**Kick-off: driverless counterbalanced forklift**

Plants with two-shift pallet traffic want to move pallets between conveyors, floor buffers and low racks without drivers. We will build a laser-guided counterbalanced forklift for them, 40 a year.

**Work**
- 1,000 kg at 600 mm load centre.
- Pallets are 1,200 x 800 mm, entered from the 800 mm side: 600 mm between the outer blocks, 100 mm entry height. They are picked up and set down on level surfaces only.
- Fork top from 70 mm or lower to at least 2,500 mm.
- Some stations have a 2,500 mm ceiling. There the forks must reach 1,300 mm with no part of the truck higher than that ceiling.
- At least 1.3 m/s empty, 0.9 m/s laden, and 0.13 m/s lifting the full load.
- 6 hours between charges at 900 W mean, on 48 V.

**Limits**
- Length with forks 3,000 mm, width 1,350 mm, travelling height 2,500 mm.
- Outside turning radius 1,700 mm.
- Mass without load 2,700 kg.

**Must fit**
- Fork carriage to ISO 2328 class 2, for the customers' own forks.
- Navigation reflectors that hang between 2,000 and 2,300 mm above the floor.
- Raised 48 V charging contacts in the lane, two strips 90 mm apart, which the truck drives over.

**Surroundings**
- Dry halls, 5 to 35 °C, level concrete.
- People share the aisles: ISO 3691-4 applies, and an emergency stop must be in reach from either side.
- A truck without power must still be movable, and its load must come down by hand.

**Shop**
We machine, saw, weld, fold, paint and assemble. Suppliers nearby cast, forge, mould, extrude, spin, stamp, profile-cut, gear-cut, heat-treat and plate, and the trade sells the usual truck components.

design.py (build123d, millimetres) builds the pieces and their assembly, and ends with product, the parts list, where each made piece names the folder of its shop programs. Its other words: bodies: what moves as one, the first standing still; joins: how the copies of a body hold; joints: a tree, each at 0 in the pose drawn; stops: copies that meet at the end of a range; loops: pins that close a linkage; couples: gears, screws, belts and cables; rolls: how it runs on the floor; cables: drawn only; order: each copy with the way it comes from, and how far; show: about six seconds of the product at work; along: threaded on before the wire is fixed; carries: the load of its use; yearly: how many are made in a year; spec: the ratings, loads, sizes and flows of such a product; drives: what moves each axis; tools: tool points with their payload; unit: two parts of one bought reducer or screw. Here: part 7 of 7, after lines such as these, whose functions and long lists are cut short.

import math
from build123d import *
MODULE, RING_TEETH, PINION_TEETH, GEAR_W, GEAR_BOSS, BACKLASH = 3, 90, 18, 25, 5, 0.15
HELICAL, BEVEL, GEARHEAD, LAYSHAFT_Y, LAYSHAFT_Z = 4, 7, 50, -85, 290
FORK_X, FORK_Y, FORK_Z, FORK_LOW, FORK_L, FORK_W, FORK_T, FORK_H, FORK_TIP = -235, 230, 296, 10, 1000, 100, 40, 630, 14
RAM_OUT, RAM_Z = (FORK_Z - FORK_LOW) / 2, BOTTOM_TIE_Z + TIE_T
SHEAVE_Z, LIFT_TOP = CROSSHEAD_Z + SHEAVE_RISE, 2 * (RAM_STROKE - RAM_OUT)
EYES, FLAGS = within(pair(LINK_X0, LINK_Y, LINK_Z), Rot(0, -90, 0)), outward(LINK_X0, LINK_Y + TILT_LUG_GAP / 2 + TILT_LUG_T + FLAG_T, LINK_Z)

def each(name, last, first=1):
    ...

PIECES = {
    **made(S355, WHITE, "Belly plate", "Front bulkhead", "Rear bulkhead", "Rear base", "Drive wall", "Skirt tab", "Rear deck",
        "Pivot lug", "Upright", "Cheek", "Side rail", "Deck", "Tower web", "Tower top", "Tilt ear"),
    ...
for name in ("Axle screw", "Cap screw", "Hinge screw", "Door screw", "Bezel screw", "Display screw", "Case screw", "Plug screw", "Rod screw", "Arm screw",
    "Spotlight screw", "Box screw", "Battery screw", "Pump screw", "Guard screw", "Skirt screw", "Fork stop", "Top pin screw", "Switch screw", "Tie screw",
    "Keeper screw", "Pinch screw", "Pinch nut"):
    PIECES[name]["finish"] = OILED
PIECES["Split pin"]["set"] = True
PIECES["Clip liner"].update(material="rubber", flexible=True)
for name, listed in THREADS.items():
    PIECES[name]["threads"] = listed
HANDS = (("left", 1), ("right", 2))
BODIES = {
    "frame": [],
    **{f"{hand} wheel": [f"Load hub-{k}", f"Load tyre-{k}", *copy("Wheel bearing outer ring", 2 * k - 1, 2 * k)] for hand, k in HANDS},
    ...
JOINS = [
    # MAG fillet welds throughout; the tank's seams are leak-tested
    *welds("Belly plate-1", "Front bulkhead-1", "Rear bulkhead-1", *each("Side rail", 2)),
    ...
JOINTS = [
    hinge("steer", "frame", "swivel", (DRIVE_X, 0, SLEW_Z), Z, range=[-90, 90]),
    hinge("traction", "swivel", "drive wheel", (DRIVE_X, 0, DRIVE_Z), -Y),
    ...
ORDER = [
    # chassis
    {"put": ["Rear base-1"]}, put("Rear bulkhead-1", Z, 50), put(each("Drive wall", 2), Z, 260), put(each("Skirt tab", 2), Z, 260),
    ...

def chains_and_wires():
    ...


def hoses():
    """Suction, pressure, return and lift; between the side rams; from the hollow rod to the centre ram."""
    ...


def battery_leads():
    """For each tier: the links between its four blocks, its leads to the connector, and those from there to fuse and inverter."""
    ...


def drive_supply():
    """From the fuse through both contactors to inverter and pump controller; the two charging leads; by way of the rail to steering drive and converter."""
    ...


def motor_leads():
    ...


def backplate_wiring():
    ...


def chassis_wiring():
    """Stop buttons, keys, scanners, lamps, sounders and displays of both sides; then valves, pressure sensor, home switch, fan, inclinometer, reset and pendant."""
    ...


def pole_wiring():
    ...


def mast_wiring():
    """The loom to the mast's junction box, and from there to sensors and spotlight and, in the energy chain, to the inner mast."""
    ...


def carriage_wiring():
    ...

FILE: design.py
PATCHES = {  # for each unit: its plugs, and the y of their terminals on the rail
    "Traction inverter": {0: -165},
    "Pump controller": {0: 110},
    "Steering drive": {0: 140, 1: 175},
    "Converter": {0: 8},
    "Vehicle controller": {2: -125},
    "Safety controller": {0: -50, 1: -12},
    "Safety relay": {0: 68, 1: 124},
}
FEEDS = {"Steering drive": (157, 186), "Converter": (-38, -26, 22, 44)}  # the same for their studs, plus before minus

# Oil
#   The pump gives 13 l/min, at 120 bar in work and 130 at the relief valve. Valve 1 sends it through the check valve to the feet of both side rams.
#   Valve 2 lowers in proportion to its current, through the filter, while valve 3 in series with it is open. With no current each of them holds the load.
#   The needle valve on the block's far side bypasses both, and lowers the forks of a dead truck.
#   The pressure sensor in the lift line weighs the load: over 1100 kg the lift is cut, and under the carriage's own weight (slack chains) lowering stops.
#   The relief valve lets the forks raise about 1700 kg at most; the truck tips at 1980.
# Supply rails, all insulated from the chassis
#   Battery 48 V, 150 Ah: two strings of four blocks, each through a 125 A fuse on its post and its connector to the 200 A fuse.
#   Charging, 45 A: from the collector through contactor 3 to the 200 A fuse.
#   Drive 48 V, 200 A: from the fuse through contactors 1 and 2 in series; the safety controller drops both on any stop button or scanner.
#   Steering 48 V, 30 A peak: from contactor 2 through a 25 A fuse on the rail to the drive's studs, 2 x 4.
#   Control 24 V, 16 A: from the converter's studs, 2 x 4, to the fused terminal rail and the output board. Either key switch turns it on, through its plug.
#   The safety controller works the safety relay, whose four paths break the leads of brake and valves between board and coil.
#   So a stop applies the brake at once and shuts the valves, while lamps, sounders and charging go on. Only the reset button ends it.
# Loads and inputs
#   Traction motor, 60 A, 150 A peak: traction inverter, three 25 mm2 cores. Its encoder: inverter and safety controller, each screened 6 x 0.25.
#   Traction brake, 1.25 A: output board, channel 1, which clamps at 20 V, 4 x 0.75. A varistor at the coil takes the relay's break.
#   The switch of its hand release, reached through either cabinet door, keeps the contactors open while the truck is pushed.
#   Steering servo, 10 A, 30 A peak, and its brake: steering drive, 4 x 2.5 + 2 x 0.5 with M23 plugs. Its two encoders: drive and safety controller, each screened 6 x 0.25.
#   Pump motor, 85 A: pump controller, two 35 mm2 cores. Three valve coils, 0.85 A each: output board, channels 2 to 4, 2 x 0.75.
#   Contactor coils, 0.25 A: 1 and 2 from the safety controller, 3 from channel 5. Turn lamps and sounders: channels 6 to 8.
#   Four stop buttons (two channels each), three safety scanners, pressure sensor and home switch: safety controller, one cable each by way of the rail.
#   Reset button: safety controller. Pendant socket: CAN, 24 V and two enabling channels, for driving and lifting by hand at 0.3 m/s.
#   From speed, direction, steering angle, load and fork height the safety controller picks the scanners' fields and watches the speed:
#   1.5 m/s drive end first, 1 m/s laden and forks first, 0.3 m/s with the second stage up or with the front field muted for a pallet.
#   The stays are set to lean the empty mast back by its laden sag; the vehicle controller corrects the lift for what is left of it.
#   Inclinometer: vehicle controller, which keeps the second stage down on a slope.
#   Navigation scanner: vehicle controller, Ethernet with power. Antennas: radio. Displays, stack light, pole spotlight, keys and fan: the rail.
CABLES = [
    *chains_and_wires(), *hoses(), *battery_leads(), *drive_supply(), *motor_leads(),
    *backplate_wiring(), *chassis_wiring(), *pole_wiring(), *mast_wiring(), *carriage_wiring(),
]

product = {
    "name": "Laser-guided counterbalanced forklift AGV",
    "yearly": 40,
    "pieces": PIECES,
    "bodies": BODIES,
    "joins": JOINS,
    "joints": JOINTS,
    "loops": [{"between": [f"{hand} stay eye", "mast"], "at": list(EYES[k - 1].position), "axis": [0, 1, 0]} for hand, k in HANDS],
    "stops": [{"joint": "lift", "at": LIFT_TOP, "between": ["Centre ram-1", "Centre barrel-1"]}],
    "couples": [
        {"follows": "layshaft", "drive": "traction", "ratio": BEVEL, "between": ["Gearbox layshaft-1", "Gearbox output-1"], "unit": True},
        {"follows": "traction rotor", "drive": "layshaft", "ratio": -HELICAL, "between": ["Gearbox input-1", "Gearbox layshaft-1"], "unit": True},
        {"follows": "pinion", "drive": "steer", "ratio": -RING_TEETH / PINION_TEETH, "between": ["Steering pinion-1", "Ring gear-1"]},
        {"follows": "steering rotor", "drive": "pinion", "ratio": GEARHEAD, "between": ["Gearhead input-1", "Gearhead output-1"], "unit": True},
        {"follows": "ram", "drive": "lift", "ratio": 0.5, "cable": True},
    ],
    "drives": [
        {"joint": "traction", "by": ["Traction stator-1", "Traction rotor-1"], "rated": 210, "peak": 500, "speed": 640, "brake": True, "with": "steer"},  # 8 N m x 28 x 0.94; 1.5 m/s
        {"joint": "steer", "by": ["Steering stator-1", "Steering rotor-1"], "rated": 270, "peak": 540, "speed": 60, "brake": True},  # 1.27 N m x 250 x 0.85
        # At 120 and 130 bar. The stage has two cylinders, lift and stage share one valve, and the brakes are holding valves
        {"joint": "lift", "by": ["Centre barrel-1", "Centre ram-1"], "rated": 15500, "peak": 16800, "speed": 150, "brake": True},  # 60 mm bore, reeved 2:1
        {"joint": "stage", "by": ["Side barrel-1", "Side rod-1"], "rated": 14000, "peak": 15200, "speed": 150, "brake": True},  # 28 mm rods
    ],
    "tools": [{"on": "Upper bar-1", "at": [FORK_X - 600, 0, FORK_Z + FORK_T], "payload_kg": 1000}],
    "rolls": {"along": [-1, 0, 0], "wheels": [["left wheel", "Load tyre-1"], ["right wheel", "Load tyre-2"], ["traction", "Drive tyre-1"]],
        "driven_by": "traction"},
    "cables": CABLES,
    "order": ORDER,
    "show": [
        {"move": {"lift": -2 * RAM_OUT}, "seconds": 0.7},
        {"move": {"traction": 300}, "seconds": 1.2},
        {"move": {"lift": 100}, "seconds": 0.8},
        {"move": {"lift": LIFT_TOP, "steer": 60}, "seconds": 1.2},
        {"move": {"stage": 900, "steer": 0}, "seconds": 1},
        {"move": {"stage": 0}, "seconds": 0.8},
        {"move": {"lift": 0, "traction": 0}, "seconds": 1},
    ],
    "carries": [{"on": each("Fork", 2), "newtons": 9810}],
    "spec": {"size": [2700, None, 2200], "grams": 2200000, "volts": 48, "watts": 900, "run_hours": 6},
}
